We want a small table planter with a face, for people who like houseplants but forget about them. It shows on a screen how the plant is doing: thirsty, too dark, too cold, air too dry, water running out. It should react when someone strokes the leaves or the body, knocks on the table or speaks to it, and it talks to a phone over the home Wi-Fi. It's sold under our consumer brand and built under contract, 60,000 a year. It has to look like a soft, glossy object, with no screws showing when it stands on a table.

It must fit a windowsill: at most 115 mm wide, 130 deep and 110 high, and under 280 g dry and unplanted. It takes at least 80 ml of soil, up to 250 g with the plant and wet, and at least 90 ml of water in reserve. The picture should be 35 mm wide or more. It runs from USB-C, 5 V and 5 W at most, and 10 hours unplugged. Plug bodies go up to 12.35 x 6.5 mm, and people push them in with up to 20 N. Owners will lift the plant out with one hand to repot it and put it back whichever way round it lands. They will also pour a full 200 ml glass into one that's already full, and that water must not get to the electronics.

The maker is a plastics moulder with its own board line and hand assembly benches. Their tools can have one side slide each, and they have no two-colour presses. Our service desk must be able to open a returned unit and change the battery with ordinary hand tools, without breaking anything.

---

**What the brief comes down to**

Four demands pull against each other: water beside electronics, a plant that lifts out at any angle yet is measured electrically, a 35 mm picture in a soft curved body, and a shell that opens for service but shows no screws. The forces are small. The pot and plant weigh about 2.7 N. The worst load is the 20 N push on the charging plug.

Heights below are above the table.

**Keeping the water in one piece**

The simplest vessel would be the lower shell itself. But the charging port belongs low at the back, centred at 14.5 mm, and the water will stand at 38.5 mm. The port and every base screw would then be a seal under water. So the water gets its own ABS tank, hung inside the body, and everything electrical except the soil contacts stands outside it.

Below a step at the rear the tank has about 2,760 mm² over 13 mm, and above it 3,890 mm² over 18.9 mm. That is 109 ml, less some 8 ml for what stands inside: 101 ml. About 98 ml of it lies above the wick's lower end.

A pump could lift the water, but it adds a motor, a hose and noise next to a microphone. A 5 mm polyester wick lifts it 40 mm from the lowest level to the pot's floor with no power.

**When someone pours too much**

A standpipe of 10 mm bore sets the full level and leads out through the base. The spring contacts' towers end 6 mm above that level. With that head the pipe passes about 0.6 x 78.5 mm² x 0.34 m/s = 16 ml/s, so a glass poured over 13 seconds or more goes straight through. The surplus appears on the table, which also tells the owner to stop.

Water enters by a slot 6.5 mm wide behind the pot, with a raised lip. Spills round the pot fall into the tank, because a silicone ring closes the joint between tank and upper shell. The ring is 1.95 mm high in a 1.4 mm gap, a squeeze of 28%. Two 6 mm drains in the base empty the floor under the tank, and the cell stands on 3 mm of closed-cell foam. The cradle's ribs leave six small bays in front of the cell and at its front corners, where a leak past the front of the seal would stand; five 5 mm drains at the ribs' feet empty them through the underside.

**A pot that goes back at any angle**

The inner pot hangs by its rim at 90 mm. Inside it is about 56 mm across at the mouth and 43 mm deep, some 95 ml. Two ears rise 3.5 mm above the shell and are 66 mm apart, within one hand's span.

Two stainless pins measure the soil. Fixed pads under the pot would need one correct angle. Instead each pin is welded to its own gold-plated ring, of 13 and 20.5 mm mean radius, and one spring contact meets each ring wherever the pot lands. The rings lie in separate bays between 2.5 mm ridges, so water drips off before it bridges them. Ribs in the tank guide the pot's foot with 0.7 mm of play.

The two springs push up with 0.4 N together. A planted pot stays down; an empty one, at about 0.24 N, rides up on them.

**Fitting a flat screen behind a curved face**

A 2.0 inch module, 52 x 36 mm, gives a picture 40.8 x 30.6 mm. Set upright at its present centre, its upper corners would come through the skin by about 1 mm; set further back, it would take that depth from the tank. It leans back 18 degrees instead, and the corners stay more than 1 mm inside.

The window is smoked polycarbonate, 1.2 mm thick and curved with the body. A 2.5 mm dot in it admits light, which a clear guide carries below the screen to the sensor. A black ABS carrier holds the screen, guide and main board as one module, screwed to the tank.

**Ten hours from one cell**

The screen takes 0.2 W and the radio 0.4 W, or 0.18 A at 3.3 V. A 2,000 mAh cell then lasts 2.0 / 0.18 = 11 hours. Half the capacity would give half the time, and a second cell would add 36 g and use up nearly all the slack in the mass limit.

The cell could lie flat under the tank. With its foam that adds 13 mm, brings the height to 108.5 mm and spreads the whole cell over the floor, where a leak gathers. It stands upright in front of the tank, taped on one face and free to swell on the other.

The inlet is limited to 1 A at 5 V, which is 5 W. Charging at 0.5 A takes at least four hours, and the charger watches a thermistor in the cell because the planter may stand in the sun.

**The plug's push, and the other senses**

The socket is soldered to the power board, which is screwed to two bosses. The nearer boss takes 68% of 20 N. At 11 mm above the floor that is 150 N mm on a section of 9.3 mm³, or 16 MPa, against about 40 MPa for ABS. The port's well is 29 x 8 mm at its floor, so the largest plug has 0.75 mm above and below it.

Temperature, humidity and sound are sensed on a tongue in a small walled chamber with its own slots to the room. Copper foils at the front, the back and behind two side strips sense touch, a soil pin also senses strokes on the leaves, and an accelerometer on the main board feels knocks. A level board reads the water through the tank's 1.6 mm wall. The antenna sits high on the tank's back, away from screen and water.

**Moulding and closing the body**

At 60,000 a year the plastic pieces are injection moulded, the seal and key pressed in silicone, and foils and foams die cut. Each shell has one slide: for the port below, for the window's seat above. With no two-colour press, the window, its dot and the dark side strips are moulded separately and fitted. Walls are 2.5 mm and most ribs about 1.5 mm at the root, to limit sink on the gloss.

Snap hooks round the seam would need more side actions and would be hard to open cleanly. Four 2 mm screws enter from below and the rubber feet cover them. A 2.5 mm lip aligns the seam.

**Wiring, assembly and service**

Only one harness, of twelve wires, crosses the seam. It is held in a fork on the tank and has a folded length, so the top can stand beside the base while it is plugged in.

The face module goes on the tank, then the tank goes into the upper shell. The base receives its foams, strips, foils, key, boards and cell. The harness is plugged in, the shells are screwed together, the feet are stuck on and the pot is lowered in. To change the cell, service lifts out the pot, empties the tank, peels the feet, removes four screws, lifts the top aside, unplugs the cell and draws out its tape. New feet go on afterwards.

**Check against the brief**

The model that follows still lacks three things asked for below: a firmer joint at the tank's seal, an overflow proved for a quick pour, and a light sensor that can judge a windowsill. They hold up its release.

- Size: met, 100 x 114 x 95.5 mm over the ears, against 115 x 130 x 110.
- Mass: met by estimate at about 240 g against 280; to be weighed.
- Soil and water: met, about 95 ml and 98 ml usable, against 80 and 90.
- Plant of 250 g: met; with 2.7 N against 0.4 N it holds the pot down on both springs.
- Picture: met, 40.8 mm wide against 35.
- Supply: met, 5 V and 5 W.
- Ten hours: not shown. Screen and radio alone give 11 hours, which leaves 18 mA for the sensors, the cell's ageing and the charge it holds below 3.4 V. These must be added up, and the screen or radio rested if they come to more; to be tested.
- Plug: met for size; 16 MPa at the boss under 20 N, to which the notch at its sharp root and repeated plugging have still to be added. The socket's solder joints are to be tested.
- Lifting out, any angle: met, by ears 66 mm apart and rings that run all the way round.
- A 200 ml glass into a full planter: not met until the joint at the tank's seal is firmer; the overflow itself copes, by calculation, with up to 16 ml/s. Tipped in faster, it can wet the sealed contacts for some seconds. Either the standpipe must be wider, or the depth reached be worked out and the contacts' seal proved for it; to be tested.
- Senses and Wi-Fi: all provided for, save light on a windowsill; range and thresholds to be tested.
- No visible screws, no more than one slide per tool: met.
- Battery change: possible with hand tools, with new feet and tape. A bent pouch cell can catch fire, so the tape is a stretch-release strip 20 mm wide, with a tab that stands 9 mm above the cradle. Drawing it out without bending the cell is to be tested, and so is its hold on the cell.

Weak spots I accept, save where a change is named:

- The tank's screws stand at its sides, so the seal is squeezed less at the front and least at the back. I estimate less than 0.2 mm of squeeze left there after creep. The main and power boards stand below those two ends, so the joint must be screwed or stiffened there as well; the room for that and the squeeze it leaves have to be worked out.
- Overflow wets the table, with up to a full glass. The buyer has yet to say whether that will do or a saucer is wanted.
- The light sensor faces forward and sees a window behind the planter only by reflection. It may then call a bright sill too dark, so it must be moved, or joined by a second one, to see the light that reaches the leaves.
- The power key needs 1.6 N. An empty planter weighs 2.4 N and may slide unless it is held.

design.py (build123d, millimetres) builds the pieces and their assembly, and ends with product, the parts list, where each made piece names the folder of its shop programs. Its other words: bodies: what moves as one, the first standing still; joins: how the copies of a body hold; joints: a tree, each at 0 in the pose drawn; stops: copies that meet at the end of a range; followers: pushed along until they touch; cables: drawn only; order: each copy with the way it comes from, and how far; show: about six seconds of the product at work; comes_out: pulls right out; carries: the load of its use; yearly: how many are made in a year; spec: the ratings, loads, sizes and flows of such a product; turn: leaves its place by turning. Part 1 of 2:

FILE: design.py
"""Ivy smart planter: a table pot with a water tank, a lift-out inner pot and a screen for a face."""
import functools
import math

from build123d import *


# ---------------------------------------------------------------- skin
# Control rows of the two halves, from the seam outward: height, half width, front, back,
# place of the widest line
SEAM = 39
UPPER = ((SEAM, 50, -51, 63, 0, 2.9, 2.6), (58, 49.6, -50.6, 62.6, 0, 2.9, 2.6), (76, 48.6, -47.1, 61.2, 1, 2.9, 2.6),
         (84, 44.7, -40.1, 59, 3, 2.7, 2.5), (90, 38.4, -34.9, 52, 5, 2.4, 2.3), (92, 33.3, -27.5, 40, 6, 2.1, 2.1))
LOWER = ((SEAM, 50, -51, 63, 0, 2.9, 2.6), (27, 49.8, -50.8, 62.8, 0, 2.9, 2.6), (16, 48, -48.2, 61.5, 1, 2.9, 2.7),
         (8, 43.1, -42.7, 56.2, 2, 2.9, 2.8), (2.5, 39.6, -39.2, 52.5, 3, 2.9, 2.8), (1, 35.8, -35.3, 48.8, 3, 2.9, 2.8))
TOP, BASE = UPPER[-1][0], LOWER[-1][0]
WALL, DRAFT, RIB_DRAFT = 2.5, 1, 0.5
REVEAL, LIP_H, LIP_OUT, LIP_IN, LIP_PLAY = 0.3, 2.5, 1.25, 2.35, 0.1
CEILING, FLOOR = 88.5, 3.5

# ---------------------------------------------------------------- window and side strips
WINDOW_W, WINDOW_H, WINDOW_Z, WINDOW_FULL = 65.5, 43.5, 66, (3.1, 3.4)
WINDOW_T, BOND, LEDGE, WINDOW_PLAY, BEVEL = 1.2, 0.1, 2.5, 0.15, 1
WINDOW_APEX = Vector(0, 20, 60)  # the walls of the window's seat fan out from here
DOT_D, DOT_Z, DOT_FLANGE, DOT_FLANGE_T, DOT_L = 2.5, 48, 3.6, 1, 1.4
STRIP_Y, STRIP_Z, STRIP_PLAY = (-9, 35), (SEAM - 1, SEAM + 4.3), 0.1
STRIP_DEEP, STRIP_LAND_X, STRIP_LAND_L = 3.8, 45.6, 19

# ---------------------------------------------------------------- inner pot
POT_Y, OPENING_R, SEAT_Z, SEAT_R, OPENING_LEAD = 6, 31.5, 90, 30, 0.5
POT_PLAY, RIM_TOP, EAR_TOP, EAR_R, EAR_BASE, EAR_TIP = 0.4, 93, 95.5, 33, 26, 12
EAR_LIP = 1
POT_FLOOR, POT_FLOOR_T, POT_WALL, POT_TAPER, POT_CORNER = 48, 1.8, 1.5, 4, 2
RIDGE_R, RIDGE = (7.2, 16.75, 24.2), (1.4, 2.5)  # under the floor: drip collar, barrier between the poles, foot ring
POT_HOLE_D, POT_HOLE_R, POT_HOLES, POT_RIB = 2, 5.1, 6, (1.1, 5)
PROBE_D, PROBE_L, PROBE_HEAD_D, PROBE_HEAD_H, PROBE_BOSS_H, PROBE_GRIP = 3, 22, 4.2, 1.2, 6, 0.04
TRACK_R, TRACK_W, TRACK_T, TRACK_PLAY = (13, 20.5), 3, 0.4, 0.1  # contact rings, flush in the pot's underside
PROBE_X, PROBE_Z = (-TRACK_R[0], TRACK_R[1]), POT_FLOOR + TRACK_T + PROBE_HEAD_H
WICK_D, WICK_L, WICK_Z, WICK_GRIP = 5, 62, 7.5, 0.2
FILL_R, FILL_W, FILL_ARC, FILL_WALL, FILL_Z = 38.3, 6.5, 36, 1.3, 84  # filling slot behind the pot
FUNNEL_TOP, FUNNEL_FLARE, FUNNEL_ANGLE, FUNNEL_ROOT = 91.5, 1.3, 30, 86.5

# ---------------------------------------------------------------- tank
TANK_HALF, TANK_FRONT, TANK_BACK, TANK_R = 32, -24, 49, (16, 26)
TANK_TOP, TANK_BOTTOM, TANK_WALL, TANK_LEAN = 79, 5, 1.6, 5
FLANGE_W, FLANGE_T, GROOVE, GROOVE_DEEP = 3.9, 3, (1, 2.9), 1.7
SKIRT, SKIRT_Z, SEAL, SEAL_H = (1.2, 2.7), 78.7, (1.35, 2.55), 1.95
SEAL_FOOT, SEAL_FLANK = 1, 25
STEP_Y, STEP_Z = 29, 18
TOWER_TOP, TOWER_D, POGO_D, POGO_L, POGO_FLANGE, POGO_TIP_D, POGO_STROKE = 44.5, 6, 3, 8, (4.2, 0.6), 1.5, 1.2
TOWERS = [(x, POT_Y) for x in PROBE_X]
# The overflow's mouth sets the full level, 101 ml: 6 under the towers' tops and 9.5 under the pot's floor
OVERFLOW_AT, OVERFLOW_Z, OVERFLOW_D, OVERFLOW_WALL, SPIGOT_D, SPIGOT_Z = (-7, -8.5), 38.5, 10, 1.3, 13.8, 2
GUIDES, GUIDE_PLAY, GUIDE_T, GUIDE_KNEE, GUIDE_TOP = ((-20, 34.5), (60, 45)), 0.7, 1, POT_FLOOR + 6, 75  # each pair: angle, and radius at which it runs out
FORK_X, FORK_Y, FORK_Z, FORK_DEEP, FORK_T, FORK_SLOTS = 35, 4, 58, 6, 1.4, (2.2, 1)  # for the harness at the left and the antenna's lead at the right
LEAD_WAYS, LEAD_WAY, LEAD_RIB = [(5, 3), (27, -1)], (6, 1.6), 1
TANK_LUGS = [(side * 38, y) for side in (-1, 1) for y in (-9, 17)]
GUSSET_T, GUSSET_H, GUSSET_PITCH = 1.1, 8, 5.8
BASE_SCREWS = [(side * 22, y) for side in (-1, 1) for y in (-9, 21)]
POST_X, POST_SCREW_Z, POST_PIN_Z, POST_PIN_D = 30.3, 63, 69, 2

# ---------------------------------------------------------------- screws 2 mm, thread-forming
PILOT, CLEAR, BOSS_D, HEAD_ROOM, HEAD_Z = 1.6, 2.3, 4.4, 4.6, 3.6

# ---------------------------------------------------------------- screen and carrier
SCREEN_W, SCREEN_H, SCREEN_T, ACTIVE = 52, 36, 2.5, (40.8, 30.6)  # 2.0 inch module, 320 x 240
SCREEN_Y, SCREEN_Z, SCREEN_LEAN = -36, 64.5, 18  # its upper corners stay over 1 clear of the shell
GASKET_T, GASKET_WEB, PLATE_T, PLATE_TOP, PLATE_BOTTOM = 0.5, 3, 1.4, 12.5, -28
POCKET_PLAY, POCKET_WALL, POCKET_TOP, EAR_U, EAR_V = 0.15, 1.6, 8, 33.2, (-4, 9.8)
TUNNEL_V, TUNNEL_W, TUNNEL_WALL, TAIL_U, TAIL_V, TAIL_SLOT = -20.6, 1, 1.1, 24, -3.5, (1.6, 9)
LIGHT_GUIDE, LIGHT_PLAY, LIGHT_NOSE, LIGHT_GAP, LIGHT_END, LIGHT_LUG = 2.4, 0.1, 3, 0.6, -3.9, 1.2
PLATE_FRONT = -SCREEN_T - GASKET_T
PLATE_BACK = PLATE_FRONT - PLATE_T
FACE = Plane((0, SCREEN_Y, SCREEN_Z), (1, 0, 0), (0, -math.cos(math.radians(SCREEN_LEAN)), math.sin(math.radians(SCREEN_LEAN))))

# ---------------------------------------------------------------- boards, in their own coordinates
MAIN_W, MAIN_V, MAIN_T, STANDOFF = 55, (-28, 8), 1.2, 0.6
MAIN_SCREWS, MAIN_PEGS, PEG_D = [(-13, -24), (13, -24)], [(-24.5, 5), (24.5, 5)], 1.8
MAIN = FACE.location * Pos(0, 0, PLATE_BACK - STANDOFF) * Rot(0, 180, 0)
RADIO_W, RADIO_T, RADIO_H, RADIO_V, COAX_AT, COAX_SOCKET = 15.4, 0.8, 2.4, -4.4, (-4.5, 6.1), (1.4, 0.7)  # ESP32-S3-MINI-1U, MHF III socket
RADIO = MAIN * Pos(0, RADIO_V, MAIN_T)
COAX = RADIO * Pos(*COAX_AT, RADIO_T)
COAX_D, COAX_PLUG = 0.81, (2, 1.4, 3.4)
ANTENNA_SIZE, ANTENNA_Z = (8, 20, 0.2), 65  # on the tank's back, 16 or more from soil, water and metal
ANTENNA = Pos(0, TANK_BACK + TANK_WALL - (TANK_TOP - ANTENNA_Z) * math.tan(math.radians(DRAFT)), ANTENNA_Z) * Rot(-90 - DRAFT, 0, 0)
PORT_Z, PORT_W, PORT_H, PORT_Y, PANEL_T, HOOD = 14.5, 29, 8, 53.5, 1.2, 1.3
USB_X, USB_W, USB_H, USB_L, USB_MOUTH = -6, 8.94, 3.2, 6.8, 53.3  # USB Type-C receptacle
USB_RING, USB_RING_L, USB_RING_ROOM = 0.75, 1, 0.6  # its sealing ring is squeezed by a fifth
KEY_X, KEY_D, KEY_FLANGE_D, KEY_FLANGE_T, KEY_NUB, KEY_PROUD, KEY_GAP = 9, 5.4, 7.6, 0.8, 0.5, 6.5, 0.3
KEY_SEAL_D, KEY_SEAL_BORE, KEY_SEAL_T = 11, 5, 0.5
PANEL_Y = PORT_Y - PANEL_T
SWITCH, PLUNGER, SWITCH_TRAVEL = (4.5, 2.6, 3.3), (2, 0.8, 1.2), 0.2  # Alps SKRT
KEY_TRAVEL = KEY_GAP + SWITCH_TRAVEL
KEY_Y = PANEL_Y - KEY_SEAL_T
SWITCH_Y = KEY_Y - KEY_FLANGE_T - KEY_NUB - KEY_GAP - PLUNGER[1] - SWITCH[1] / 2
POWER_T, POWER_Y = 1.2, 40
POWER_Z = PORT_Z - USB_H / 2 - POWER_T
SWITCH_Z = POWER_Z + POWER_T + SWITCH[2] / 2
POWER_OUTLINE = [(-27, -9.5), (27, -9.5), (27, 4), (18, 10.2), (3.5, 10.2), (1, 12.1), (-13, 12.1), (-20, 9.6), (-27, 4)]
POWER_SCREWS, POWER_RESTS = [(-16.5, 6), (16.5, 6)], [(-12, -7.5), (12, -7.5)]
POWER = Pos(0, POWER_Y, POWER_Z)
CLIMATE_W, CLIMATE_H, CLIMATE_T, TONGUE, CLIMATE_AT = 30, 30, 1.6, (11.2, 12.5), (-36.8, 12, 9)
CLIMATE = Plane(CLIMATE_AT, (0, -1, 0), (-1, 0, 0)).location
CLIMATE_FORKS, CLIMATE_FORK_H, CLIMATE_SIDE_V = 13, 3, 22.5
LEVEL_W, LEVEL_H, LEVEL_T, LEVEL_Y, LEVEL_Z = 18, 40, 0.8, 4, 9
LEVEL = Pos(TANK_HALF + TANK_WALL - (TANK_TOP - LEVEL_Z) * math.tan(math.radians(DRAFT)), LEVEL_Y, LEVEL_Z) * Rot(0, DRAFT, 0) * Plane.YZ.location
# Wire sockets, JST SH: board, its thickness, ways, x, y, turn (at 0 the mouth faces -y)
SOCKET_IN = 3.1  # from the board's edge
MAIN_SIDE, POWER_SIDE, CLIMATE_SIDE = MAIN_W / 2 - SOCKET_IN, POWER_OUTLINE[1][0] - SOCKET_IN, CLIMATE_W / 2 - SOCKET_IN
SOCKETS = {"harness main": (MAIN, MAIN_T, 12, MAIN_SIDE, -17, 90), "water main": (MAIN, MAIN_T, 5, -MAIN_SIDE, -13, -90),
           "supply power": (POWER, POWER_T, 8, -POWER_SIDE, -3, -90), "cell power": (POWER, POWER_T, 3, POWER_SIDE, -4, 90),
           "harness climate": (CLIMATE, CLIMATE_T, 12, 0, CLIMATE_H - SOCKET_IN, 180), "supply climate": (CLIMATE, CLIMATE_T, 8, -CLIMATE_SIDE, CLIMATE_SIDE_V, -90),
           "touch climate": (CLIMATE, CLIMATE_T, 4, CLIMATE_SIDE, CLIMATE_SIDE_V, 90), "level": (LEVEL, LEVEL_T, 3, 0, LEVEL_H - SOCKET_IN, 180)}
SOCKET_L, SOCKET_H, PLUG_L, PLUG_H, PLUG_IN, PLUG_GRIP, CORE_D = 4.25, 2.9, 5, 1.9, 3, 0.03, 0.6
FLAT_SOCKET, FLAT_SOCKET_U = (4.4, 11.5, 1.2), 15.4

# ---------------------------------------------------------------- what the lower shell holds
CELL, CELL_Y, CELL_RIBS, CRADLE_TOP = (52, 10, 34), -27.9, (-16, 0, 16), 30  # 103450 with its protection board
PAD, PAD_Z, CRADLE_T, CRADLE_END_T = (20, 26, 1.5), 26, 1.5, 1.8
CELL_SEAT, END_PAD, END_PAD_Z, END_SQUEEZE = (40, 6, 3), (8, 20, 2), 19, 0.5
CELL_Z = FLOOR + CELL_SEAT[2]
VENT_X, VENT_Y, VENT, VENT_PITCH, VENTS, MESH = 26.5, 6, (7, 1.6), 3.6, 4, (11, 17, 0.2)
CHAMBER, CHAMBER_TOP, CHAMBER_WALL, CHAMBER_VENT, CHAMBER_PITCH, CHAMBER_PAD = (6, 11.8), 21, 1.3, (5.2, 1.6), 3, (11.8, 4, 3)
CHAMBER_AT = (CLIMATE_AT[0] - CLIMATE_T / 2, CLIMATE_AT[1])
DRAIN_D, DRAINS = 6, [(9, -19), (0, 38)]
BAY_DRAIN_D, BAY_DRAIN_TOP, BAY_DRAINS = 5, 9, [*[(x, -35.7) for x in CELL_RIBS], (-29.5, -28.5), (29.5, -28.5)]  # at the feet of the cradle's ribs, clear of the cell
OUTLET_PLAY, OUTLET_SEAT, OUTLET_GASKET = 0.3, 0.2, (20.4, 14.2, 2)
# Notches that hold the leads: x, y, and the top of their rib
SADDLE_TOP, NOTCH, FRONT_NOTCH_Y = CRADLE_TOP - 2, (1.2, 4), -41.5
SADDLES = [(-37.5, CELL_Y, SADDLE_TOP), (37.5, CELL_Y, SADDLE_TOP), (-32.5, 46, 33), (38.5, 20, 19)]
FOOT, FOOT_RECESS, FOOT_REACH = (8, 19, 1.5), 0.5, 5.5
FOIL, FOIL_TAB, FOIL_Z, LAND_Y, LAND_TOP, LAND_LEAN = (14, 4.6, 0.1), (3, 2), 34, (-47.7, 59.6), 37.5, 2


def tan(degrees):
    return math.tan(math.radians(degrees))


# ================================================================ the skin
def row_at(rows, t):
    """The outline's sizes at t, from 0 at the seam to 1 at the top or base."""
    while len(rows) > 1:
        rows = [[a + (b - a) * t for a, b in zip(p, q)] for p, q in zip(rows, rows[1:])]
    return rows[0]


def skin_point(rows, t, angle):
    z, half, front, back, widest, full_front, full_back = row_at(rows, t)
    across, along = math.sin(angle), math.cos(angle)
    length, full = (back - widest, full_back) if along > 0 else (widest - front, full_front)
    reach = (abs(across) ** full + abs(along) ** full) ** (-1 / full)
    return Vector(half * reach * across, widest + length * reach * along, z)


def skin_normal(rows, t, angle):
    around = skin_point(rows, t, angle + 0.001) - skin_point(rows, t, angle - 0.001)
    onward = skin_point(rows, t + 0.001, angle) - skin_point(rows, t - 0.001, angle)
    return onward.cross(around).normalized() * (1 if rows is UPPER else -1)


ANGLES = [math.radians(50 + 10 * k) for k in range(36)]


def closed_curve(points, pattern):
    """A smooth closed curve through the points, paced like the pattern."""
    pace = [0]
    for a, b in zip(pattern, pattern[1:] + pattern[:1]):
        pace.append(pace[-1] + (b - a).length)
    return Wire([Edge.make_spline(points, periodic=True, parameters=[p / pace[-1] for p in pace])])


def skin_section(rows, t, depth):
    """The level outline that lies depth under the skin."""
    drop = depth * skin_normal(rows, t, math.pi / 2).Z if t else 0
    points = []
    for angle in ANGLES:
        normal = skin_normal(rows, t, angle)
        outward = Vector(normal.X, normal.Y, 0)
        points.append(skin_point(rows, t, angle) - Vector(0, 0, drop) - outward * ((depth - drop * normal.Z) / outward.length ** 2))
    return closed_curve(points, [skin_point(UPPER, 0, angle) for angle in ANGLES])


@functools.cache
def body(rows, depth=0):
    """The upper or lower half as a solid, depth under the skin."""
    return Solid.make_loft([skin_section(rows, k / 10, depth) for k in range(11)])


def band(z0, z1, depth, lean=DRAFT, lead_in=0):
    """The seam's outline, depth under the skin at z0, leaning inward up to z1, where it may be chamfered."""
    levels = [(z, depth + (z - z0) * tan(lean)) for z in (z0, z1 - lead_in)]
    if lead_in:
        levels.append((z1, levels[1][1] + lead_in))
    return Solid.make_loft([Pos(0, 0, z - SEAM) * skin_section(UPPER, 0, d) for z, d in levels], ruled=True)


def on_face(x, z):
    """The point of the upper front that lies at x and z."""
    low, high = 0, 1
    for _ in range(40):
        t = (low + high) / 2
        low, high = (t, high) if row_at(UPPER, t)[0] < z else (low, t)
    _, half, front, _, widest, full, _ = row_at(UPPER, t)
    return Vector(x, widest + (front - widest) * (1 - abs(x / half) ** full) ** (1 / full), z)


def window_outline(grow):
    """Points on the skin round the window, grow outside its edge."""
    points = []
    for angle in ANGLES:
        across, up = math.sin(angle), math.cos(angle)
        full = WINDOW_FULL[up < 0]
        reach = (abs(across) ** full + abs(up) ** full) ** (-1 / full)
        slant = 1 - 0.35 * max(reach * up, 0) ** 2  # the brow leans back, so its margins look narrower
        points.append(on_face((WINDOW_W / 2 + grow) * reach * across, WINDOW_Z + (WINDOW_H / 2 + grow * slant) * reach * up))
    return points


@functools.cache
def window_cone(grow, bevel=0):
    """The window's outline as a cone through the front wall, with or without a bevel at the skin."""
    outline = window_outline(grow)
    at_y = lambda points, y: [WINDOW_APEX + (p - WINDOW_APEX) * ((y - WINDOW_APEX.Y) / (p.Y - WINDOW_APEX.Y)) for p in points]
    lifted = lambda points, by: [p + (p - WINDOW_APEX).normalized() * by for p in points]
    if bevel:
        mouth = lifted(window_outline(grow + bevel), 0.5)
        rings = [at_y(outline, -22), lifted(outline, -0.7), mouth, [Vector(p.X, -70, p.Z) for p in mouth]]
    else:
        rings = [at_y(outline, -22), at_y(outline, -60)]
        outline = rings[0]
    return Solid.make_loft([closed_curve(ring, outline) for ring in rings], ruled=True)


def tank_outline(grow, z=TANK_TOP):
    """The tank's inside at height z, made larger by grow."""
    side, front = (TANK_TOP - z) * tan(DRAFT), (TANK_TOP - z) * tan(TANK_LEAN)
    y0, y1 = TANK_FRONT + front - grow, TANK_BACK - side + grow
    with BuildSketch() as outline:
        with Locations((0, (y0 + y1) / 2)):
            Rectangle(2 * (TANK_HALF - side + grow), y1 - y0)
        corners = outline.vertices().group_by(Axis.Y)
        fillet(corners[0], TANK_R[0] - front + grow)
        fillet(outline.vertices().group_by(Axis.Y)[-1], TANK_R[1] - side + grow)
    return outline.sketch


def tank_ring(inner, outer):
    return tank_outline(outer) - tank_outline(inner)


def fill_slot(grow=0):
    with BuildSketch() as slot:
        with BuildLine() as line:
            CenterArc((0, POT_Y), FILL_R, 90 - FILL_ARC / 2, FILL_ARC)
        SlotArc(line.wire(), FILL_W + 2 * grow)
    return slot.sketch


def strip_prism(grow):
    """The side strip's outline, right through the body from side to side."""
    y0, y1, z0, z1 = STRIP_Y[0] - grow, STRIP_Y[1] + grow, STRIP_Z[0], STRIP_Z[1] + grow
    lean = (z1 - z0) * tan(DRAFT)
    with BuildPart() as prism:
        with BuildSketch(Plane.YZ) as outline:
            Polygon((y0, z0), (y1, z0), (y1 - lean, z1), (y0 + lean, z1), align=None)
            fillet(outline.vertices().group_by(Axis.Y)[-1], 0.6 + grow)
        extrude(amount=90, both=True)
    return prism.part


# ================================================================ shells
def upper_room():
    """The inside of the upper shell, with all that hangs down in it."""
    with BuildPart() as room:
        add(body(UPPER, WALL))
        split(bisect_by=Plane.XY.offset(CEILING), keep=Keep.BOTTOM)
        # Skirt that presses on the tank's seal
        skirt = [extrude(Pos(0, 0, SKIRT_Z) * tank_outline(grow), 12, taper=way * DRAFT, mode=Mode.PRIVATE) for grow, way in zip(SKIRT, (1, -1))]
        add(skirt[1] - skirt[0], mode=Mode.SUBTRACT)
        # Spout under the filling slot
        extrude(Pos(0, 0, TOP) * fill_slot(FILL_WALL), FILL_Z - TOP, taper=DRAFT, mode=Mode.SUBTRACT)
        # Bosses for the tank, each tied to the skirt
        with BuildSketch(Plane.XY.offset(TOP)):
            for x, y in TANK_LUGS:
                with Locations((x, y)):
                    Circle(BOSS_D / 2 + 0.2)
                with Locations((x - math.copysign(2.4, x), y)):
                    Rectangle(3.6, 1.6)
        extrude(amount=TANK_TOP - TOP, taper=DRAFT, mode=Mode.SUBTRACT)
        with BuildSketch(Plane.XY.offset(TANK_TOP)):
            with Locations(*TANK_LUGS):
                Circle(PILOT / 2 + 0.05)
        extrude(amount=5.7, taper=DRAFT)
        # Rebate for the lower shell's lip
        add(band(SEAM - 1, SEAM + LIP_H, LIP_OUT - LIP_PLAY - tan(DRAFT)))
    return room.part


def window_seat():
    """The bevelled recess for the window."""
    return window_cone(0, BEVEL) - body(UPPER, WINDOW_T + BOND)


def window_hole(depth):
    """The opening inside the window's ledge, with a notch for the light pipe, down to depth under the skin."""
    with BuildPart() as hole:
        add(window_cone(-LEDGE))
        with BuildSketch(Plane.XZ.offset(45)):
            with Locations((0, DOT_Z)):
                Circle(DOT_FLANGE / 2 + 0.7)
        extrude(amount=10)
        add(body(UPPER, depth), mode=Mode.SUBTRACT)
    return hole.part


def upper_skin():
    """The upper half with the lip of the filling funnel, which turns water back into the slot."""
    with BuildPart() as skin:
        add(body(UPPER))
        extrude(Pos(0, 0, FUNNEL_ROOT) * fill_slot(FUNNEL_FLARE + FILL_WALL), FUNNEL_TOP - FUNNEL_ROOT, taper=2 * DRAFT)
    return skin.part


def top_openings():
    """The opening with a seat for the pot's rim, and the filling slot with its funnel."""
    with BuildPart() as openings:
        with BuildSketch(Plane.XY.offset(SEAT_Z)):
            with Locations((0, POT_Y)):
                Circle(OPENING_R)
        extrude(amount=TOP + 1 - SEAT_Z)
        with Locations((0, POT_Y, TOP - OPENING_LEAD)):  # lead-in for the rim
            Cone(OPENING_R, OPENING_R + 2 * OPENING_LEAD, 2 * OPENING_LEAD, align=(Align.CENTER, Align.CENTER, Align.MIN))
        with BuildSketch(Plane.XY.offset(SEAT_Z)):
            with Locations((0, POT_Y)):
                Circle(SEAT_R)
        extrude(amount=CEILING - SEAT_Z)
        extrude(Pos(0, 0, TOP + 1) * fill_slot(), FILL_Z - TOP - 1, taper=DRAFT)
        extrude(Pos(0, 0, TOP + 1) * fill_slot(FUNNEL_FLARE + (TOP + 1 - FUNNEL_TOP) * tan(FUNNEL_ANGLE)), CEILING - TOP - 1, taper=FUNNEL_ANGLE)
    return openings.part


def make_upper_shell():
    with BuildPart() as shell:
        add(upper_skin())
        add(upper_room(), mode=Mode.SUBTRACT)
        split(bisect_by=Plane.XY.offset(SEAM + REVEAL), keep=Keep.TOP)
        add(strip_prism(STRIP_PLAY), mode=Mode.SUBTRACT)
        add(window_seat(), mode=Mode.SUBTRACT)
        add(window_hole(WALL + 1), mode=Mode.SUBTRACT)
        add(top_openings(), mode=Mode.SUBTRACT)
    return shell.part


PANEL = Plane((0, PANEL_Y, PORT_Z), (-1, 0, 0), (0, 1, -tan(RIB_DRAFT)))  # inner face of the port panel, looking outward
LANDS = [Plane((0, y, FOIL_Z), (way, 0, 0), (0, -way, tan(LAND_LEAN))) for y, way in zip(LAND_Y, (-1, 1))]
FEET = [(x, y + math.copysign(FOOT_REACH, y)) for x, y in BASE_SCREWS]


def chamber_walls():
    """The chamber that walls the climate sensor and microphone off from the bay, with a lead-in for the foam that shuts it."""
    with BuildPart() as walls:
        with BuildSketch(Plane.XY.offset(BASE)):
            with Locations(CHAMBER_AT):
                RectangleRounded(*[size + 2 * CHAMBER_WALL for size in CHAMBER], CHAMBER_WALL)
        extrude(amount=CHAMBER_TOP - BASE, taper=RIB_DRAFT)
        for flare, depth, taper in ((0, CHAMBER_TOP, RIB_DRAFT), (0.8, 1, 30)):
            with BuildSketch(Plane.XY.offset(CHAMBER_TOP)):
                with Locations(CHAMBER_AT):
                    Rectangle(*[size + flare for size in CHAMBER])
            extrude(amount=-depth, taper=taper, mode=Mode.SUBTRACT)
    return walls.part


def chamber_vents():
    """Slots that open the sensor's chamber to the room, in the curve of the underside."""
    with BuildPart() as vents:
        with BuildSketch():
            with Locations(CHAMBER_AT):
                with GridLocations(0, CHAMBER_PITCH, 1, VENTS):
                    SlotOverall(*CHAMBER_VENT)
        extrude(amount=CLIMATE_AT[2] + 3, taper=RIB_DRAFT)
    return vents.part


def make_lower_shell():
    with BuildPart() as room:
        add(body(LOWER, WALL))
        split(bisect_by=Plane.XY.offset(FLOOR), keep=Keep.TOP)
        ground = Plane.XY.offset(BASE)
        # Pillars under the tank, and bosses and rests for the power board
        with BuildSketch(ground):
            with Locations(*BASE_SCREWS):
                Circle(HEAD_ROOM / 2 + 1.4)
        extrude(amount=TANK_BOTTOM - BASE, taper=DRAFT, mode=Mode.SUBTRACT)
        with BuildSketch(ground):
            with Locations(*[(x, POWER_Y + y) for x, y in POWER_SCREWS]):
                Circle(BOSS_D / 2 + 0.1)
            with Locations(*[(x, POWER_Y + y) for x, y in POWER_RESTS]):
                Rectangle(5, 1.4)
        extrude(amount=POWER_Z - BASE, taper=RIB_DRAFT, mode=Mode.SUBTRACT)
        # Cradle for the cell: a wall for its tape and one for each end pad, with a lead-in; it is open behind, so the cell can swell
        wall_y = CELL_Y - CELL[1] / 2 - PAD[2] + (CRADLE_TOP - BASE) * tan(RIB_DRAFT)
        end_x = CELL[0] / 2 + END_PAD[2] - END_SQUEEZE - (END_PAD_Z - BASE) * tan(RIB_DRAFT)
        with BuildSketch(ground):
            with Locations((0, wall_y - CRADLE_T)):
                Rectangle(2 * (end_x + CRADLE_END_T), CELL_Y + CELL[1] / 2 - wall_y + CRADLE_T, align=(Align.CENTER, Align.MIN))
            with Locations((0, wall_y)):
                Rectangle(2 * end_x, 2 * CELL[1], align=(Align.CENTER, Align.MIN), mode=Mode.SUBTRACT)
        extrude(amount=CRADLE_TOP - BASE, taper=RIB_DRAFT, mode=Mode.SUBTRACT)
        with BuildSketch(Plane.XY.offset(CRADLE_TOP + 0.2)):
            with Locations((0, wall_y + 0.5)):
                Rectangle(2 * end_x + 1.7, 2 * CELL[1], align=(Align.CENTER, Align.MIN))
        extrude(amount=-1.5, taper=30)
        # Buttresses of the cradle and ribs on the wall, notched for the leads
        with BuildSketch(ground):
            with Locations(*[(x, wall_y - CRADLE_T / 2) for x in CELL_RIBS]):
                Rectangle(CRADLE_T, 17, align=(Align.CENTER, Align.MAX))
        extrude(amount=SADDLE_TOP - BASE, taper=RIB_DRAFT, mode=Mode.SUBTRACT)
        for x, y, top in SADDLES:
            root = end_x + CRADLE_END_T / 2 if y == CELL_Y else abs(x) - 2.5
            with BuildSketch(ground):
                with Locations((math.copysign(root + 10, x), y)):
                    Rectangle(20, CRADLE_T)
            extrude(amount=top - BASE, taper=RIB_DRAFT, mode=Mode.SUBTRACT)
        for x, y, top, turn in [*[(*saddle, 0) for saddle in SADDLES], *[(x, FRONT_NOTCH_Y, SADDLE_TOP, 90) for x in CELL_RIBS]]:
            with BuildSketch(Plane.XY.offset(top)):
                with Locations((x, y)):
                    Rectangle(NOTCH[0], 2 * CRADLE_T, rotation=turn)
            extrude(amount=-NOTCH[1], taper=DRAFT)
        add(chamber_walls(), mode=Mode.SUBTRACT)
        # Two forked ribs for the climate board
        x, y = CHAMBER_AT
        rest = CLIMATE_AT[2] + TONGUE[1]
        with BuildSketch(ground):
            with Locations(*[(x - 4, y + side * CLIMATE_FORKS) for side in (-1, 1)]):
                Rectangle(14, 1.5)
        extrude(amount=rest + CLIMATE_FORK_H - BASE, taper=RIB_DRAFT, mode=Mode.SUBTRACT)
        for top, play, depth, taper in ((1, 0.35, CLIMATE_FORK_H + 1, RIB_DRAFT), (0.2, 1.4, 1.2, 30)):  # the slot and its lead-in
            with BuildSketch(Plane.XY.offset(rest + CLIMATE_FORK_H + top)):
                with Locations(CHAMBER_AT):
                    Rectangle(CLIMATE_T + play, CLIMATE_W + 4)
            extrude(amount=-depth, taper=taper)
        # Seat for the gasket round the overflow's outlet
        with BuildSketch(ground):
            with Locations(OVERFLOW_AT):
                Circle(OUTLET_GASKET[0] / 2 + 0.2)
        extrude(amount=FLOOR + OUTLET_SEAT - BASE, mode=Mode.SUBTRACT)
        # Flat lands for the front and rear touch foils
        for land in LANDS:
            with BuildSketch(land):
                with Locations((0, LAND_TOP - FOIL_Z)):
                    Trapezoid(FOIL[0] + 10, 16, 90 - DRAFT, align=(Align.CENTER, Align.MAX))
            extrude(amount=-4, mode=Mode.SUBTRACT)
        # Hood behind the port
        with BuildSketch(PANEL) as hood:
            with Locations((0, PORT_H / 2 + HOOD)):
                Trapezoid(PORT_W + 2 * HOOD + 0.5, 18, 90 - DRAFT, align=(Align.CENTER, Align.MAX))
            fillet(hood.vertices().group_by(Axis.Y)[-1], 2.5 + HOOD)
        extrude(amount=12, mode=Mode.SUBTRACT)
    with BuildPart() as shell:
        add(body(LOWER))
        add(room.part, mode=Mode.SUBTRACT)
        # Notches for the side strips, and the lip, which runs on under them
        with Locations((0, sum(STRIP_Y) / 2, STRIP_Z[0])):
            Box(120, STRIP_Y[1] - STRIP_Y[0] + 2 * STRIP_PLAY, 5, align=(Align.CENTER, Align.CENTER, Align.MIN), mode=Mode.SUBTRACT)
        root = STRIP_Z[0] - 0.5
        add(band(root, SEAM + LIP_H, LIP_OUT - (SEAM - root) * tan(DRAFT), lead_in=0.4) - band(root - 1, SEAM + LIP_H + 1, LIP_IN + 0.05, -RIB_DRAFT))
        # Port at the back: a well with holes for the USB-C socket and the key
        with BuildSketch(Plane.XZ.offset(-PORT_Y - 10)):
            with Locations((0, PORT_Z)):
                RectangleRounded(PORT_W + 0.35, PORT_H + 0.35, 2.7)
        extrude(amount=10, taper=DRAFT, mode=Mode.SUBTRACT)
        with BuildSketch(Plane.XZ.offset(-PORT_Y - 1)):
            with Locations((USB_X, PORT_Z)):
                RectangleRounded(USB_W + 2 * USB_RING_ROOM, USB_H + 2 * USB_RING_ROOM, 1.2 + USB_RING_ROOM)
            with Locations((KEY_X, PORT_Z)):
                Circle(KEY_D / 2 + 0.2)
        extrude(amount=PANEL_T + 1.5, mode=Mode.SUBTRACT)
        # Underside: recesses for the feet, screw holes, vents, drains and the overflow's outlet
        with BuildSketch(ground):
            with Locations(*FEET):
                SlotOverall(FOOT[1] + 0.4, FOOT[0] + 0.4, rotation=90)
        extrude(amount=FOOT_RECESS, mode=Mode.SUBTRACT)
        with BuildSketch(ground):
            with Locations(*BASE_SCREWS):
                Circle(HEAD_ROOM / 2)
        extrude(amount=HEAD_Z - BASE, taper=DRAFT, mode=Mode.SUBTRACT)
        with BuildSketch(ground):
            with Locations(*BASE_SCREWS):
                Circle(CLEAR / 2)
            with Locations(*DRAINS):
                Circle(DRAIN_D / 2)
            with Locations((-VENT_X, VENT_Y), (VENT_X, VENT_Y)):
                with GridLocations(0, VENT_PITCH, 1, VENTS):
                    SlotOverall(*VENT)
            with Locations(OVERFLOW_AT):
                Circle(SPIGOT_D / 2 + OUTLET_PLAY)
        extrude(amount=TANK_BOTTOM, mode=Mode.SUBTRACT)
        with BuildSketch(ground):
            with Locations(OVERFLOW_AT):
                Circle(OUTLET_GASKET[0] / 2)
        extrude(amount=SPIGOT_Z - BASE, taper=45, mode=Mode.SUBTRACT)
        # Drains for the bays round the cradle; they pass under its ribs, so each opens the bays on both sides
        with BuildSketch(ground):
            with Locations(*BAY_DRAINS):
                Circle(BAY_DRAIN_D / 2)
        extrude(amount=BAY_DRAIN_TOP - BASE, mode=Mode.SUBTRACT)
        add(chamber_vents(), mode=Mode.SUBTRACT)
        with BuildSketch(Plane.XY.offset(POWER_Z)):
            with Locations(*[(x, POWER_Y + y) for x, y in POWER_SCREWS]):
                Circle(PILOT / 2)
        extrude(amount=-6.5, mode=Mode.SUBTRACT)
    return shell.part


DOT_SEAT = on_face(0, DOT_Z).Y + DOT_L


def window_blank():
    """The window before its front is shaped: its outline, its inside, and the seat of the light pipe."""
    seat = Plane.XZ.offset(-DOT_SEAT) * Pos(0, DOT_Z)
    with BuildPart() as blank:
        add(window_cone(-WINDOW_PLAY))
        add(body(UPPER, WINDOW_T), mode=Mode.SUBTRACT)
        with BuildSketch(seat):
            Circle(DOT_FLANGE / 2 + 0.3)
        extrude(amount=DOT_L / 2)
        with BuildSketch(seat):
            Circle(DOT_D / 2 + 0.1)
        extrude(amount=3, both=True, mode=Mode.SUBTRACT)
    return blank.part


def make_window():
    with BuildPart() as window:
        add(window_blank())
        add(body(UPPER), mode=Mode.INTERSECT)
    return window.part


def make_light_pipe():  # of a diffusing grade with a frosted tip, so that it takes light from above and from the sides
    with BuildPart() as pipe:
        Cylinder(DOT_FLANGE / 2, DOT_FLANGE_T, align=(Align.CENTER, Align.CENTER, Align.MAX))
        Cylinder(DOT_D / 2, DOT_L, align=(Align.CENTER, Align.CENTER, Align.MIN))
        fillet(pipe.edges().sort_by(Axis.Z)[-1], 0.3)
    return pipe.part


def make_light_guide():  # polished and clear; it carries the light from the dot to the sensor
    low, high = TUNNEL_V - LIGHT_GUIDE / 2, TUNNEL_V + LIGHT_GUIDE / 2
    nose = [FACE.to_local_coords(Vector(0, DOT_SEAT + DOT_FLANGE_T + LIGHT_GAP, DOT_Z + side * LIGHT_NOSE / 2)) for side in (1, -1)]
    with BuildPart() as guide:
        with BuildSketch() as outline:
            Polygon((low, LIGHT_END), (high, LIGHT_END), (high, TUNNEL_W), *[(p.Y, p.Z) for p in nose], (low, TUNNEL_W + LIGHT_LUG),
                    (low - LIGHT_LUG, TUNNEL_W + LIGHT_LUG), (low - LIGHT_LUG, TUNNEL_W), (low, TUNNEL_W), align=None)
            chamfer(outline.vertices().group_by(Axis.Y)[0], 0.3)
        extrude(amount=LIGHT_GUIDE / 2, both=True)
    return guide.part


def strip_bar():
    """The right side strip without its groove."""
    z0, z1 = STRIP_Z
    with BuildPart() as hollow:  # with a flat land for the touch foil
        add(band(z0 - 1, z1 + 1, STRIP_DEEP, -DRAFT))
        with BuildSketch(Plane.XY.offset(z0)):
            with Locations((STRIP_LAND_X, STRIP_Y[0] - 1)):
                Rectangle(4, STRIP_LAND_L + 1, align=Align.MIN)
        extrude(amount=z1 - z0 + 0.5, taper=DRAFT, mode=Mode.SUBTRACT)
    with BuildPart() as bar:
        add(strip_prism(0))
        split(bisect_by=Plane.YZ)
        add(band(z0 - 1, z1 + 1, -2 * tan(DRAFT)), mode=Mode.INTERSECT)
        add(hollow.part, mode=Mode.SUBTRACT)
    return bar.part


def strip_groove():
    """The groove by which a side strip straddles the lower shell's lip."""
    z0, top = STRIP_Z[0], SEAM + LIP_H + LIP_PLAY
    return band(z0 - 0.5, top, LIP_OUT - LIP_PLAY - 0.03) - band(z0 - 1, top + 1, WALL + LIP_PLAY + 0.05, -RIB_DRAFT)


@functools.cache
def make_right_strip():
    with BuildPart() as strip:
        add(strip_bar())
        add(strip_groove(), mode=Mode.SUBTRACT)
    return strip.part


def make_left_strip():
    with BuildPart() as strip:
        add(make_right_strip())
        mirror(about=Plane.YZ, mode=Mode.REPLACE)
    return strip.part


# ================================================================ inner pot
RIM_R, POT_R = OPENING_R - POT_PLAY, SEAT_R - 0.5
EAR_ROOT, EAR_NECK, EAR_EDGE = (RIM_R, RIM_TOP - 0.3), (RIM_R + 0.5, EAR_TOP - EAR_LIP - 0.3), (EAR_R, EAR_TOP - EAR_LIP)


def pot_radius(z):
    return POT_R - (SEAT_Z - z) * tan(POT_TAPER)


def make_inner_pot():
    inside = POT_FLOOR + POT_FLOOR_T
    mouth = pot_radius(RIM_TOP) - POT_WALL
    with BuildPart() as ears:
        with BuildSketch(Plane.XZ):
            Polygon((mouth + 0.6, EAR_ROOT[1]), EAR_ROOT, EAR_NECK, EAR_EDGE, (EAR_R, EAR_TOP), (EAR_R - 2.6, EAR_TOP), (mouth + 0.6, RIM_TOP), align=None)
        revolve(axis=Axis.Z)
        with BuildSketch(Plane.YZ) as flank:
            with Locations((0, RIM_TOP - 0.5)):
                Trapezoid(EAR_BASE, EAR_TOP - RIM_TOP + 0.5, math.degrees(math.atan2(EAR_TOP - RIM_TOP + 0.5, (EAR_BASE - EAR_TIP) / 2)), align=(Align.CENTER, Align.MIN))
            fillet(flank.vertices().group_by(Axis.Y)[-1], 5)
        extrude(amount=EAR_R + 1, both=True, mode=Mode.INTERSECT)
    with BuildPart() as pot:
        with BuildSketch(Plane.XZ) as section:
            Polygon((0, POT_FLOOR), (pot_radius(POT_FLOOR), POT_FLOOR), (POT_R, SEAT_Z), (RIM_R, SEAT_Z), (RIM_R, RIM_TOP), (mouth, RIM_TOP),
                    (pot_radius(inside) - POT_WALL, inside), (0, inside), align=None)
            corner = lambda r, z: section.vertices().sort_by_distance((r, z, 0))[0]
            fillet(corner(pot_radius(POT_FLOOR), POT_FLOOR), POT_CORNER)
            fillet(corner(pot_radius(inside) - POT_WALL, inside), POT_CORNER / 2)
            fillet(corner(mouth, RIM_TOP), 0.5)
            # Each ring lies in a bay of its own, between ridges from which water drips off
            with Locations(*[(radius, POT_FLOOR - RIDGE[1]) for radius in RIDGE_R]):
                Trapezoid(RIDGE[0], RIDGE[1] + 0.5, 90 - 2 * DRAFT, rotation=180, align=(Align.CENTER, Align.MAX))
            with Locations(*[(radius, POT_FLOOR) for radius in TRACK_R]):
                Rectangle(TRACK_W + 2 * TRACK_PLAY, 2 * TRACK_T, mode=Mode.SUBTRACT)
        revolve(axis=Axis.Z)
        add(ears.part)
        # Floor: sleeves for the electrodes and the wick, ribs that brace them, and drain holes inside the drip collar
        probes = [(x, 0) for x in PROBE_X]
        with BuildSketch(Plane.XY.offset(inside - 0.2)):
            Rectangle(2 * pot_radius(inside) - POT_WALL, POT_RIB[0])
            for x in PROBE_X:
                with Locations((x, 0)):
                    Rectangle(POT_RIB[0], 16)
        extrude(amount=POT_RIB[1], taper=DRAFT)
        with BuildSketch(Plane.XY.offset(inside)):
            with Locations(*probes):
                Circle(PROBE_D / 2 + POT_WALL)
            Circle(WICK_D / 2 + 1.1)
        extrude(amount=PROBE_Z + PROBE_BOSS_H - inside, taper=DRAFT)
        with BuildSketch(Plane.XY.offset(POT_FLOOR)):
            with Locations(*probes):
                Circle((PROBE_D - PROBE_GRIP) / 2)
        extrude(amount=PROBE_Z + PROBE_BOSS_H - POT_FLOOR, mode=Mode.SUBTRACT)
        with BuildSketch(Plane.XY.offset(POT_FLOOR)):
            Circle(WICK_D / 2 - WICK_GRIP)
            with PolarLocations(POT_HOLE_R, POT_HOLES, 180 / POT_HOLES):
                Circle(POT_HOLE_D / 2)
        extrude(amount=POT_FLOOR_T, mode=Mode.SUBTRACT)
        with BuildSketch(Plane.XY.offset(inside)):
            Circle(WICK_D / 2 - WICK_GRIP)
        extrude(amount=PROBE_Z + PROBE_BOSS_H - inside, taper=-DRAFT, mode=Mode.SUBTRACT)
        with BuildSketch(Plane.XY.offset(POT_FLOOR)):
            with Locations(*probes):
                Circle(PROBE_HEAD_D / 2 + TRACK_PLAY)
        extrude(amount=PROBE_Z - POT_FLOOR, mode=Mode.SUBTRACT)
    return pot.part


def make_soil_electrode():
    with BuildPart() as pin:
        Cylinder(PROBE_HEAD_D / 2, PROBE_HEAD_H, align=(Align.CENTER, Align.CENTER, Align.MAX))
        Cylinder(PROBE_D / 2, PROBE_L, align=(Align.CENTER, Align.CENTER, Align.MIN))
        chamfer(pin.edges().sort_by(Axis.Z)[-1], 0.5)
        fillet(pin.edges().sort_by(Axis.Z)[0], 0.3)
    return pin.part


def contact_ring(radius):
    """A gold-plated track for one spring contact, all the way round, with its electrode's head welded on its back."""
    with BuildPart() as ring:
        with BuildSketch():
            Circle(radius + TRACK_W / 2)
            Circle(radius - TRACK_W / 2, mode=Mode.SUBTRACT)
        extrude(amount=TRACK_T)
    return ring.part


def make_inner_contact_ring():
    return contact_ring(TRACK_R[0])


def make_outer_contact_ring():
    return contact_ring(TRACK_R[1])


def make_wick():
    with BuildPart() as wick:
        Cylinder(WICK_D / 2, WICK_L, align=(Align.CENTER, Align.CENTER, Align.MIN))
    return wick.part


# ================================================================ tank
def ear_faces(z):
    """Front and back, along y, of the carrier's ear at height z."""
    y_of = lambda w, height: SCREEN_Y + (height - SCREEN_Z) * tan(SCREEN_LEAN) - w / math.cos(math.radians(SCREEN_LEAN))
    return round(y_of(PLATE_FRONT, z - 2.8), 1), round(y_of(PLATE_BACK, z + 2.8), 1)


def tank_form(grow):
    """The tank's inside, made larger by grow, with the step that clears the power board."""
    bottom = TANK_BOTTOM + TANK_WALL - grow
    step_y, step_z = STEP_Y - TANK_WALL + grow, STEP_Z + TANK_WALL - grow
    with BuildPart() as form:
        loft([Pos(0, 0, z) * tank_outline(grow, z) for z in (bottom, TANK_TOP)], ruled=True)
        with BuildSketch(Plane.YZ) as step:
            Polygon((step_y - step_z * tan(DRAFT), 0), (70, 0), (70, step_z), (step_y, step_z), align=None)
            fillet(step.vertices().sort_by_distance((step_y, step_z, 0))[0], 2.4 - grow)
        extrude(amount=50, both=True, mode=Mode.SUBTRACT)
        chamfer(form.faces().sort_by(Axis.Z)[0].edges(), 0.6 + 0.55 * grow)
    return form.part


def pot_guides():
    """Four ribs that, with the front wall, centre the pot's foot before it comes near the spring contacts."""
    knee = pot_radius(GUIDE_KNEE) + GUIDE_PLAY
    with BuildPart() as guides:
        for angle, run_out in GUIDES:
            for turn in (angle, 180 - angle):
                for z, edge in ((TANK_BOTTOM, knee - (GUIDE_KNEE - TANK_BOTTOM) * tan(RIB_DRAFT)), (GUIDE_KNEE, knee), (GUIDE_TOP, run_out)):
                    with BuildSketch(Plane(Pos(0, POT_Y, z) * Rot(0, 0, turn))):
                        with Locations((edge, 0)):
                            Rectangle(run_out + 3 - edge, GUIDE_T + 2 * (GUIDE_TOP - z) * tan(RIB_DRAFT), align=(Align.MIN, Align.CENTER))
                loft(ruled=True)
        add(tank_form(TANK_WALL / 4), mode=Mode.INTERSECT)
    return guides.part


def make_tank():
    underside = Plane.XY.offset(TANK_BOTTOM)
    with BuildPart() as tank:
        add(tank_form(TANK_WALL))
        # Flange with four lugs, each on two gussets that carry the seal's force
        with BuildSketch(Plane.XY.offset(TANK_TOP)):
            add(tank_outline(FLANGE_W))
            with Locations(*[(x - math.copysign(2, x), y) for x, y in TANK_LUGS]):
                SlotCenterToCenter(4, BOSS_D + 0.4)
                RectangleRounded(6, GUSSET_PITCH + GUSSET_T + 0.3, 0.5)
        extrude(amount=-FLANGE_T)
        for x, y in TANK_LUGS:
            for offset in (-GUSSET_PITCH / 2, GUSSET_PITCH / 2):
                for drop, reach in ((0, abs(x) + 0.5), (GUSSET_H, TANK_HALF + 0.5)):
                    with BuildSketch(Plane.XY.offset(TANK_TOP - FLANGE_T - drop)):
                        with Locations((math.copysign((TANK_HALF - 2 + reach) / 2, x), y + offset)):
                            Rectangle(reach - TANK_HALF + 2, GUSSET_T - 2 * drop * tan(RIB_DRAFT))
                loft(ruled=True)
        # Posts for the carrier: a screw boss and a pin on each side
        for z, d in ((POST_SCREW_Z, BOSS_D), (POST_PIN_Z, POST_PIN_D + 1.6)):
            with BuildSketch(Plane.XZ.offset(10)):
                with Locations((-POST_X, z), (POST_X, z)):
                    Circle(d / 2 + 0.15)
            extrude(amount=-ear_faces(z)[1] - 10, taper=RIB_DRAFT)
        with BuildSketch(Plane.XZ.offset(-ear_faces(POST_PIN_Z)[1])):
            with Locations((-POST_X, POST_PIN_Z), (POST_X, POST_PIN_Z)):
                Circle(POST_PIN_D / 2)
        extrude(amount=2.8, taper=2)
        # A fork on each side, into which a lead is pushed from below
        for side, slot in zip((-1, 1), FORK_SLOTS):
            with BuildSketch(Plane.XY.offset(TANK_TOP)):
                with Locations((side * FORK_X, FORK_Y)):
                    Rectangle(slot + 3.6, FORK_T)
            extrude(amount=FORK_Z - TANK_TOP, taper=RIB_DRAFT)
            with BuildSketch(Plane.XY.offset(FORK_Z)):
                with Locations((side * FORK_X, FORK_Y)):
                    Rectangle(slot + 0.2, 2 * FORK_T)
            extrude(amount=FORK_DEEP, taper=DRAFT, mode=Mode.SUBTRACT)
        # Channels under the floor for the contacts' leads
        with BuildSketch(underside):
            with Locations(*LEAD_WAYS):
                with GridLocations(0, LEAD_WAY[1] + LEAD_RIB, 1, 2):
                    Rectangle(LEAD_WAY[0], LEAD_RIB)
        extrude(amount=-LEAD_RIB)
        add(tank_form(0), mode=Mode.SUBTRACT)
        add(pot_guides())
        extrude(Pos(0, 0, TANK_TOP) * tank_ring(*GROOVE), -GROOVE_DEEP, mode=Mode.SUBTRACT)
        # Towers that carry the spring contacts above the water, hollow and dry inside
        tower_h = TOWER_TOP - TANK_BOTTOM
        with BuildSketch(underside):
            with Locations(*TOWERS):
                Circle(TOWER_D / 2 + tower_h * tan(DRAFT))
        extrude(amount=tower_h, taper=DRAFT)
        with BuildSketch(underside):
            with Locations(*TOWERS):
                Circle(TOWER_D / 2 + tower_h * tan(DRAFT) - 1.3)
        extrude(amount=tower_h - 3, taper=DRAFT, mode=Mode.SUBTRACT)
        with BuildSketch(Plane.XY.offset(TOWER_TOP)):
            with Locations(*TOWERS):
                Circle(POGO_D / 2 + 0.1)
        extrude(amount=-3, mode=Mode.SUBTRACT)
        # Overflow: a standpipe, whose spigot leads through the lower shell's floor
        rise = (OVERFLOW_Z - TANK_BOTTOM) * tan(DRAFT)
        with BuildSketch(underside):
            with Locations(OVERFLOW_AT):
                Circle(OVERFLOW_D / 2 + OVERFLOW_WALL + rise)
        extrude(amount=OVERFLOW_Z - TANK_BOTTOM, taper=DRAFT)
        with BuildSketch(underside):
            with Locations(OVERFLOW_AT):
                Circle(SPIGOT_D / 2)
        extrude(amount=SPIGOT_Z - TANK_BOTTOM, taper=DRAFT)
        chamfer(tank.edges().group_by(Axis.Z)[0], 0.4)
        with BuildSketch(Plane.XY.offset(SPIGOT_Z)):
            with Locations(OVERFLOW_AT):
                Circle(OVERFLOW_D / 2 + (OVERFLOW_Z - SPIGOT_Z) * tan(DRAFT))
        extrude(amount=OVERFLOW_Z - SPIGOT_Z, taper=DRAFT, mode=Mode.SUBTRACT)
        # Closed bosses for the base screws
        with BuildSketch(underside):
            with Locations(*BASE_SCREWS):
                Circle(BOSS_D / 2 + 0.2)
        extrude(amount=7, taper=DRAFT)
        with BuildSketch(underside):
            with Locations(*BASE_SCREWS):
                Circle(PILOT / 2)
        extrude(amount=5.4, mode=Mode.SUBTRACT)
        with BuildSketch(Plane.XY.offset(TANK_TOP)):
            with Locations(*TANK_LUGS):
                Circle(CLEAR / 2)
        extrude(amount=-FLANGE_T, mode=Mode.SUBTRACT)
        with BuildSketch(Plane.XZ.offset(-ear_faces(POST_SCREW_Z)[1])):
            with Locations((-POST_X, POST_SCREW_Z), (POST_X, POST_SCREW_Z)):
                Circle(PILOT / 2 + 0.03)
        extrude(amount=-9.5, taper=RIB_DRAFT, mode=Mode.SUBTRACT)
    return tank.part


def make_tank_seal():  # 40 Shore A, with a ridge that is soft enough to stay squeezed at the front and back, far from the screws
    with BuildPart() as seal:
        extrude(Pos(0, 0, SEAL_FOOT) * tank_outline(SEAL[1]), SEAL_H - SEAL_FOOT, taper=SEAL_FLANK)
        extrude(Pos(0, 0, SEAL_FOOT) * tank_outline(SEAL[0]), SEAL_H - SEAL_FOOT, taper=-SEAL_FLANK, mode=Mode.SUBTRACT)
        extrude(tank_ring(*SEAL), SEAL_FOOT)
    return seal.part


POGO_OUT = POT_FLOOR - TOWER_TOP  # height of the plunger's tip over the tower, as the pot presses it

def make_contact_barrel():
    with BuildPart() as barrel:
        Cylinder(POGO_FLANGE[0] / 2, POGO_FLANGE[1], align=(Align.CENTER, Align.CENTER, Align.MIN))
        Cylinder(POGO_D / 2, POGO_L, align=(Align.CENTER, Align.CENTER, Align.MAX))
        with Locations((0, 0, POGO_FLANGE[1])):
            Cylinder(POGO_TIP_D / 2 + 0.03, 6, align=(Align.CENTER, Align.CENTER, Align.MAX), mode=Mode.SUBTRACT)
        with Locations((0, 0, POGO_FLANGE[1] - 0.4)):
            Cylinder(POGO_TIP_D / 2 + 0.33, 5.6, align=(Align.CENTER, Align.CENTER, Align.MAX), mode=Mode.SUBTRACT)
    return barrel.part


def make_contact_plunger():
    collar = POGO_FLANGE[1] - 0.4 - POGO_STROKE
    with BuildPart() as plunger:
        with Locations((0, 0, collar)):
            Cylinder(POGO_TIP_D / 2, POGO_OUT - collar, align=(Align.CENTER, Align.CENTER, Align.MIN))
            Cylinder(POGO_TIP_D / 2 + 0.3, 3, align=(Align.CENTER, Align.CENTER, Align.MAX))
        fillet(plunger.edges().sort_by(Axis.Z)[-1], 0.6)
    return plunger.part


# ================================================================ screen and carrier
def make_carrier():
    pocket_u, pocket_v = SCREEN_W / 2 + POCKET_PLAY, -SCREEN_H / 2 - POCKET_PLAY
    front, back = Plane.XY.offset(PLATE_FRONT), Plane.XY.offset(PLATE_BACK)
    with BuildPart() as carrier:
        with BuildSketch(back) as plate:
            with Locations((0, PLATE_BOTTOM)):
                RectangleRounded(2 * (pocket_u + POCKET_WALL), PLATE_TOP - PLATE_BOTTOM, 1.5, align=(Align.CENTER, Align.MIN))
            with Locations((0, EAR_V[0])):
                RectangleRounded(2 * EAR_U, EAR_V[1] - EAR_V[0], 1.5, align=(Align.CENTER, Align.MIN))
        extrude(amount=PLATE_T)
        # Pocket for the screen, open at the top
        with BuildSketch(front):
            with Locations((0, pocket_v - POCKET_WALL)):
                Rectangle(2 * (pocket_u + POCKET_WALL), POCKET_TOP - pocket_v + POCKET_WALL, align=(Align.CENTER, Align.MIN))
            with Locations((0, pocket_v)):
                Rectangle(2 * pocket_u, SCREEN_H, align=(Align.CENTER, Align.MIN), mode=Mode.SUBTRACT)
        extrude(amount=SCREEN_T)
        with BuildSketch(front.offset(SCREEN_T)):  # lead-in
            with Locations((0, pocket_v - 0.4)):
                Rectangle(2 * pocket_u + 0.8, SCREEN_H, align=(Align.CENTER, Align.MIN))
        extrude(amount=-1, taper=30, mode=Mode.SUBTRACT)
        # Tunnel that holds the light guide and keeps the backlight off it, and bosses for the main board
        tunnel = LIGHT_GUIDE + 2 * LIGHT_PLAY
        with BuildSketch(front):
            with Locations((0, TUNNEL_V)):
                Rectangle(tunnel + 2 * TUNNEL_WALL, tunnel + 2 * TUNNEL_WALL)
            with Locations(*MAIN_SCREWS):
                Circle(BOSS_D / 2)
        extrude(amount=TUNNEL_W - PLATE_FRONT, taper=DRAFT)
        with BuildSketch(back):
            with Locations(*MAIN_SCREWS, *MAIN_PEGS):
                Circle(BOSS_D / 2)
        extrude(amount=-STANDOFF)
        with BuildSketch(back.offset(-STANDOFF)):
            with Locations(*MAIN_PEGS):
                Circle(PEG_D / 2)
        extrude(amount=-MAIN_T - 0.6, taper=2)
        # Seats on the ears, square to the tank's posts
        for z, d in ((POST_SCREW_Z, CLEAR), (POST_PIN_Z, POST_PIN_D + 0.3)):
            faces = [FACE.to_local_coords(Vector(0, y, z)) for y in ear_faces(z)]
            v = (faces[0].Y + faces[1].Y) / 2
            slope = tan(SCREEN_LEAN)
            for side in (-1, 1):
                with BuildSketch(Plane.YZ.offset(side * (MAIN_W / 2 + 0.2))):
                    Polygon(*[(v + end, face.Z + (v + end - face.Y) * slope) for face, end in ((faces[1], -2.4), (faces[1], 2.4), (faces[0], 2.4), (faces[0], -2.4))], align=None)
                extrude(amount=EAR_U - MAIN_W / 2 - 0.6, dir=(side, 0, 0))
            with BuildSketch(front):
                with Locations((-POST_X, v), (POST_X, v)):
                    SlotCenterToCenter(faces[1].Y - faces[0].Y + 0.1, d, rotation=90)
            extrude(amount=5, both=True, mode=Mode.SUBTRACT)
        with BuildSketch(Plane.XY.offset(TUNNEL_W)):
            with Locations(*MAIN_SCREWS):
                Circle(PILOT / 2 + 0.05)
            with Locations((0, TUNNEL_V)):
                Rectangle(tunnel + LIGHT_PLAY, tunnel + LIGHT_PLAY)
        extrude(amount=PLATE_BACK - STANDOFF - TUNNEL_W, taper=DRAFT, mode=Mode.SUBTRACT)
        with BuildSketch(front):
            with Locations((TAIL_U, TAIL_V)):
                SlotOverall(TAIL_SLOT[1], TAIL_SLOT[0], rotation=90)
        extrude(amount=-PLATE_T, mode=Mode.SUBTRACT)
        # Room for the light sensor on the board's near side
        with BuildSketch(back):
            with Locations((0, TUNNEL_V)):
                RectangleRounded(3.2, 3.2, 0.5)
        extrude(amount=0.5, mode=Mode.SUBTRACT)
    return carrier.part


def make_screen():
    with BuildPart() as screen:
        with BuildSketch():
            RectangleRounded(SCREEN_W, SCREEN_H, 0.5)
        extrude(amount=-SCREEN_T)
        with BuildSketch():
            Rectangle(*ACTIVE)
        extrude(amount=-0.1, mode=Mode.SUBTRACT)
    return screen.part


GASKET = (2 * TAIL_U - 4, PLATE_TOP + SCREEN_H / 2 - 1)
GASKET_V = (PLATE_TOP - SCREEN_H / 2) / 2


def make_screen_gasket():  # a frame of double-sided foam tape that holds and cushions the screen
    with BuildPart() as gasket:
        with BuildSketch():
            RectangleRounded(*GASKET, 1)
            RectangleRounded(GASKET[0] - 2 * GASKET_WEB, GASKET[1] - 2 * GASKET_WEB, 1, mode=Mode.SUBTRACT)
        extrude(amount=GASKET_T)
    return gasket.part


# ================================================================ boards
def make_main_board():
    with BuildPart() as board:
        with BuildSketch():
            with Locations((0, MAIN_V[0])):
                RectangleRounded(MAIN_W, MAIN_V[1] - MAIN_V[0], 1, align=(Align.CENTER, Align.MIN))
            with Locations(*MAIN_SCREWS):
                Circle(1.1, mode=Mode.SUBTRACT)
            with Locations(*MAIN_PEGS):
                Circle(PEG_D / 2 + 0.1, mode=Mode.SUBTRACT)
            with Locations((-TAIL_U, TAIL_V)):
                SlotOverall(TAIL_SLOT[1], TAIL_SLOT[0], rotation=90, mode=Mode.SUBTRACT)
        extrude(amount=MAIN_T)
    return board.part


def make_power_board():
    with BuildPart() as board:
        with BuildSketch() as outline:
            Polygon(*POWER_OUTLINE, align=None)
            fillet(outline.vertices(), 0.6)
            with Locations(*POWER_SCREWS):
                Circle(1.1, mode=Mode.SUBTRACT)
        extrude(amount=POWER_T)
    return board.part


def make_climate_board():  # its sensors sit on a tongue, which hangs in the vented chamber
    with BuildPart() as board:
        with BuildSketch() as outline:
            with Locations((0, TONGUE[1])):
                Rectangle(CLIMATE_W, CLIMATE_H - TONGUE[1], align=(Align.CENTER, Align.MIN))
            Rectangle(*TONGUE, align=(Align.CENTER, Align.MIN))
            fillet(outline.vertices(), 0.5)
        extrude(amount=CLIMATE_T)
    return board.part


def make_level_board():
    with BuildPart() as board:
        with BuildSketch():
            RectangleRounded(LEVEL_W, LEVEL_H, 1, align=(Align.CENTER, Align.MIN))
        extrude(amount=LEVEL_T)
    return board.part


@functools.cache
def make_socket(ways):  # JST SH, side entry
    with BuildPart() as socket:
        Box(ways + 2, SOCKET_L, SOCKET_H, align=(Align.CENTER, Align.CENTER, Align.MIN))
        with Locations((0, -SOCKET_L / 2, SOCKET_H / 2)):
            Box(ways + 0.6, PLUG_IN, PLUG_H, align=(Align.CENTER, Align.MIN, Align.CENTER), mode=Mode.SUBTRACT)
    return socket.part


@functools.cache
def make_plug(ways):  # JST SH, in its socket's coordinates
    with BuildPart() as plug:
        with Locations((0, -SOCKET_L / 2, SOCKET_H / 2)):
            Box(ways + 0.6 + PLUG_GRIP, PLUG_IN, PLUG_H, align=(Align.CENTER, Align.MIN, Align.CENTER))
            Box(ways + 2, PLUG_L - PLUG_IN, SOCKET_H - 0.1, align=(Align.CENTER, Align.MAX, Align.CENTER))
    return plug.part
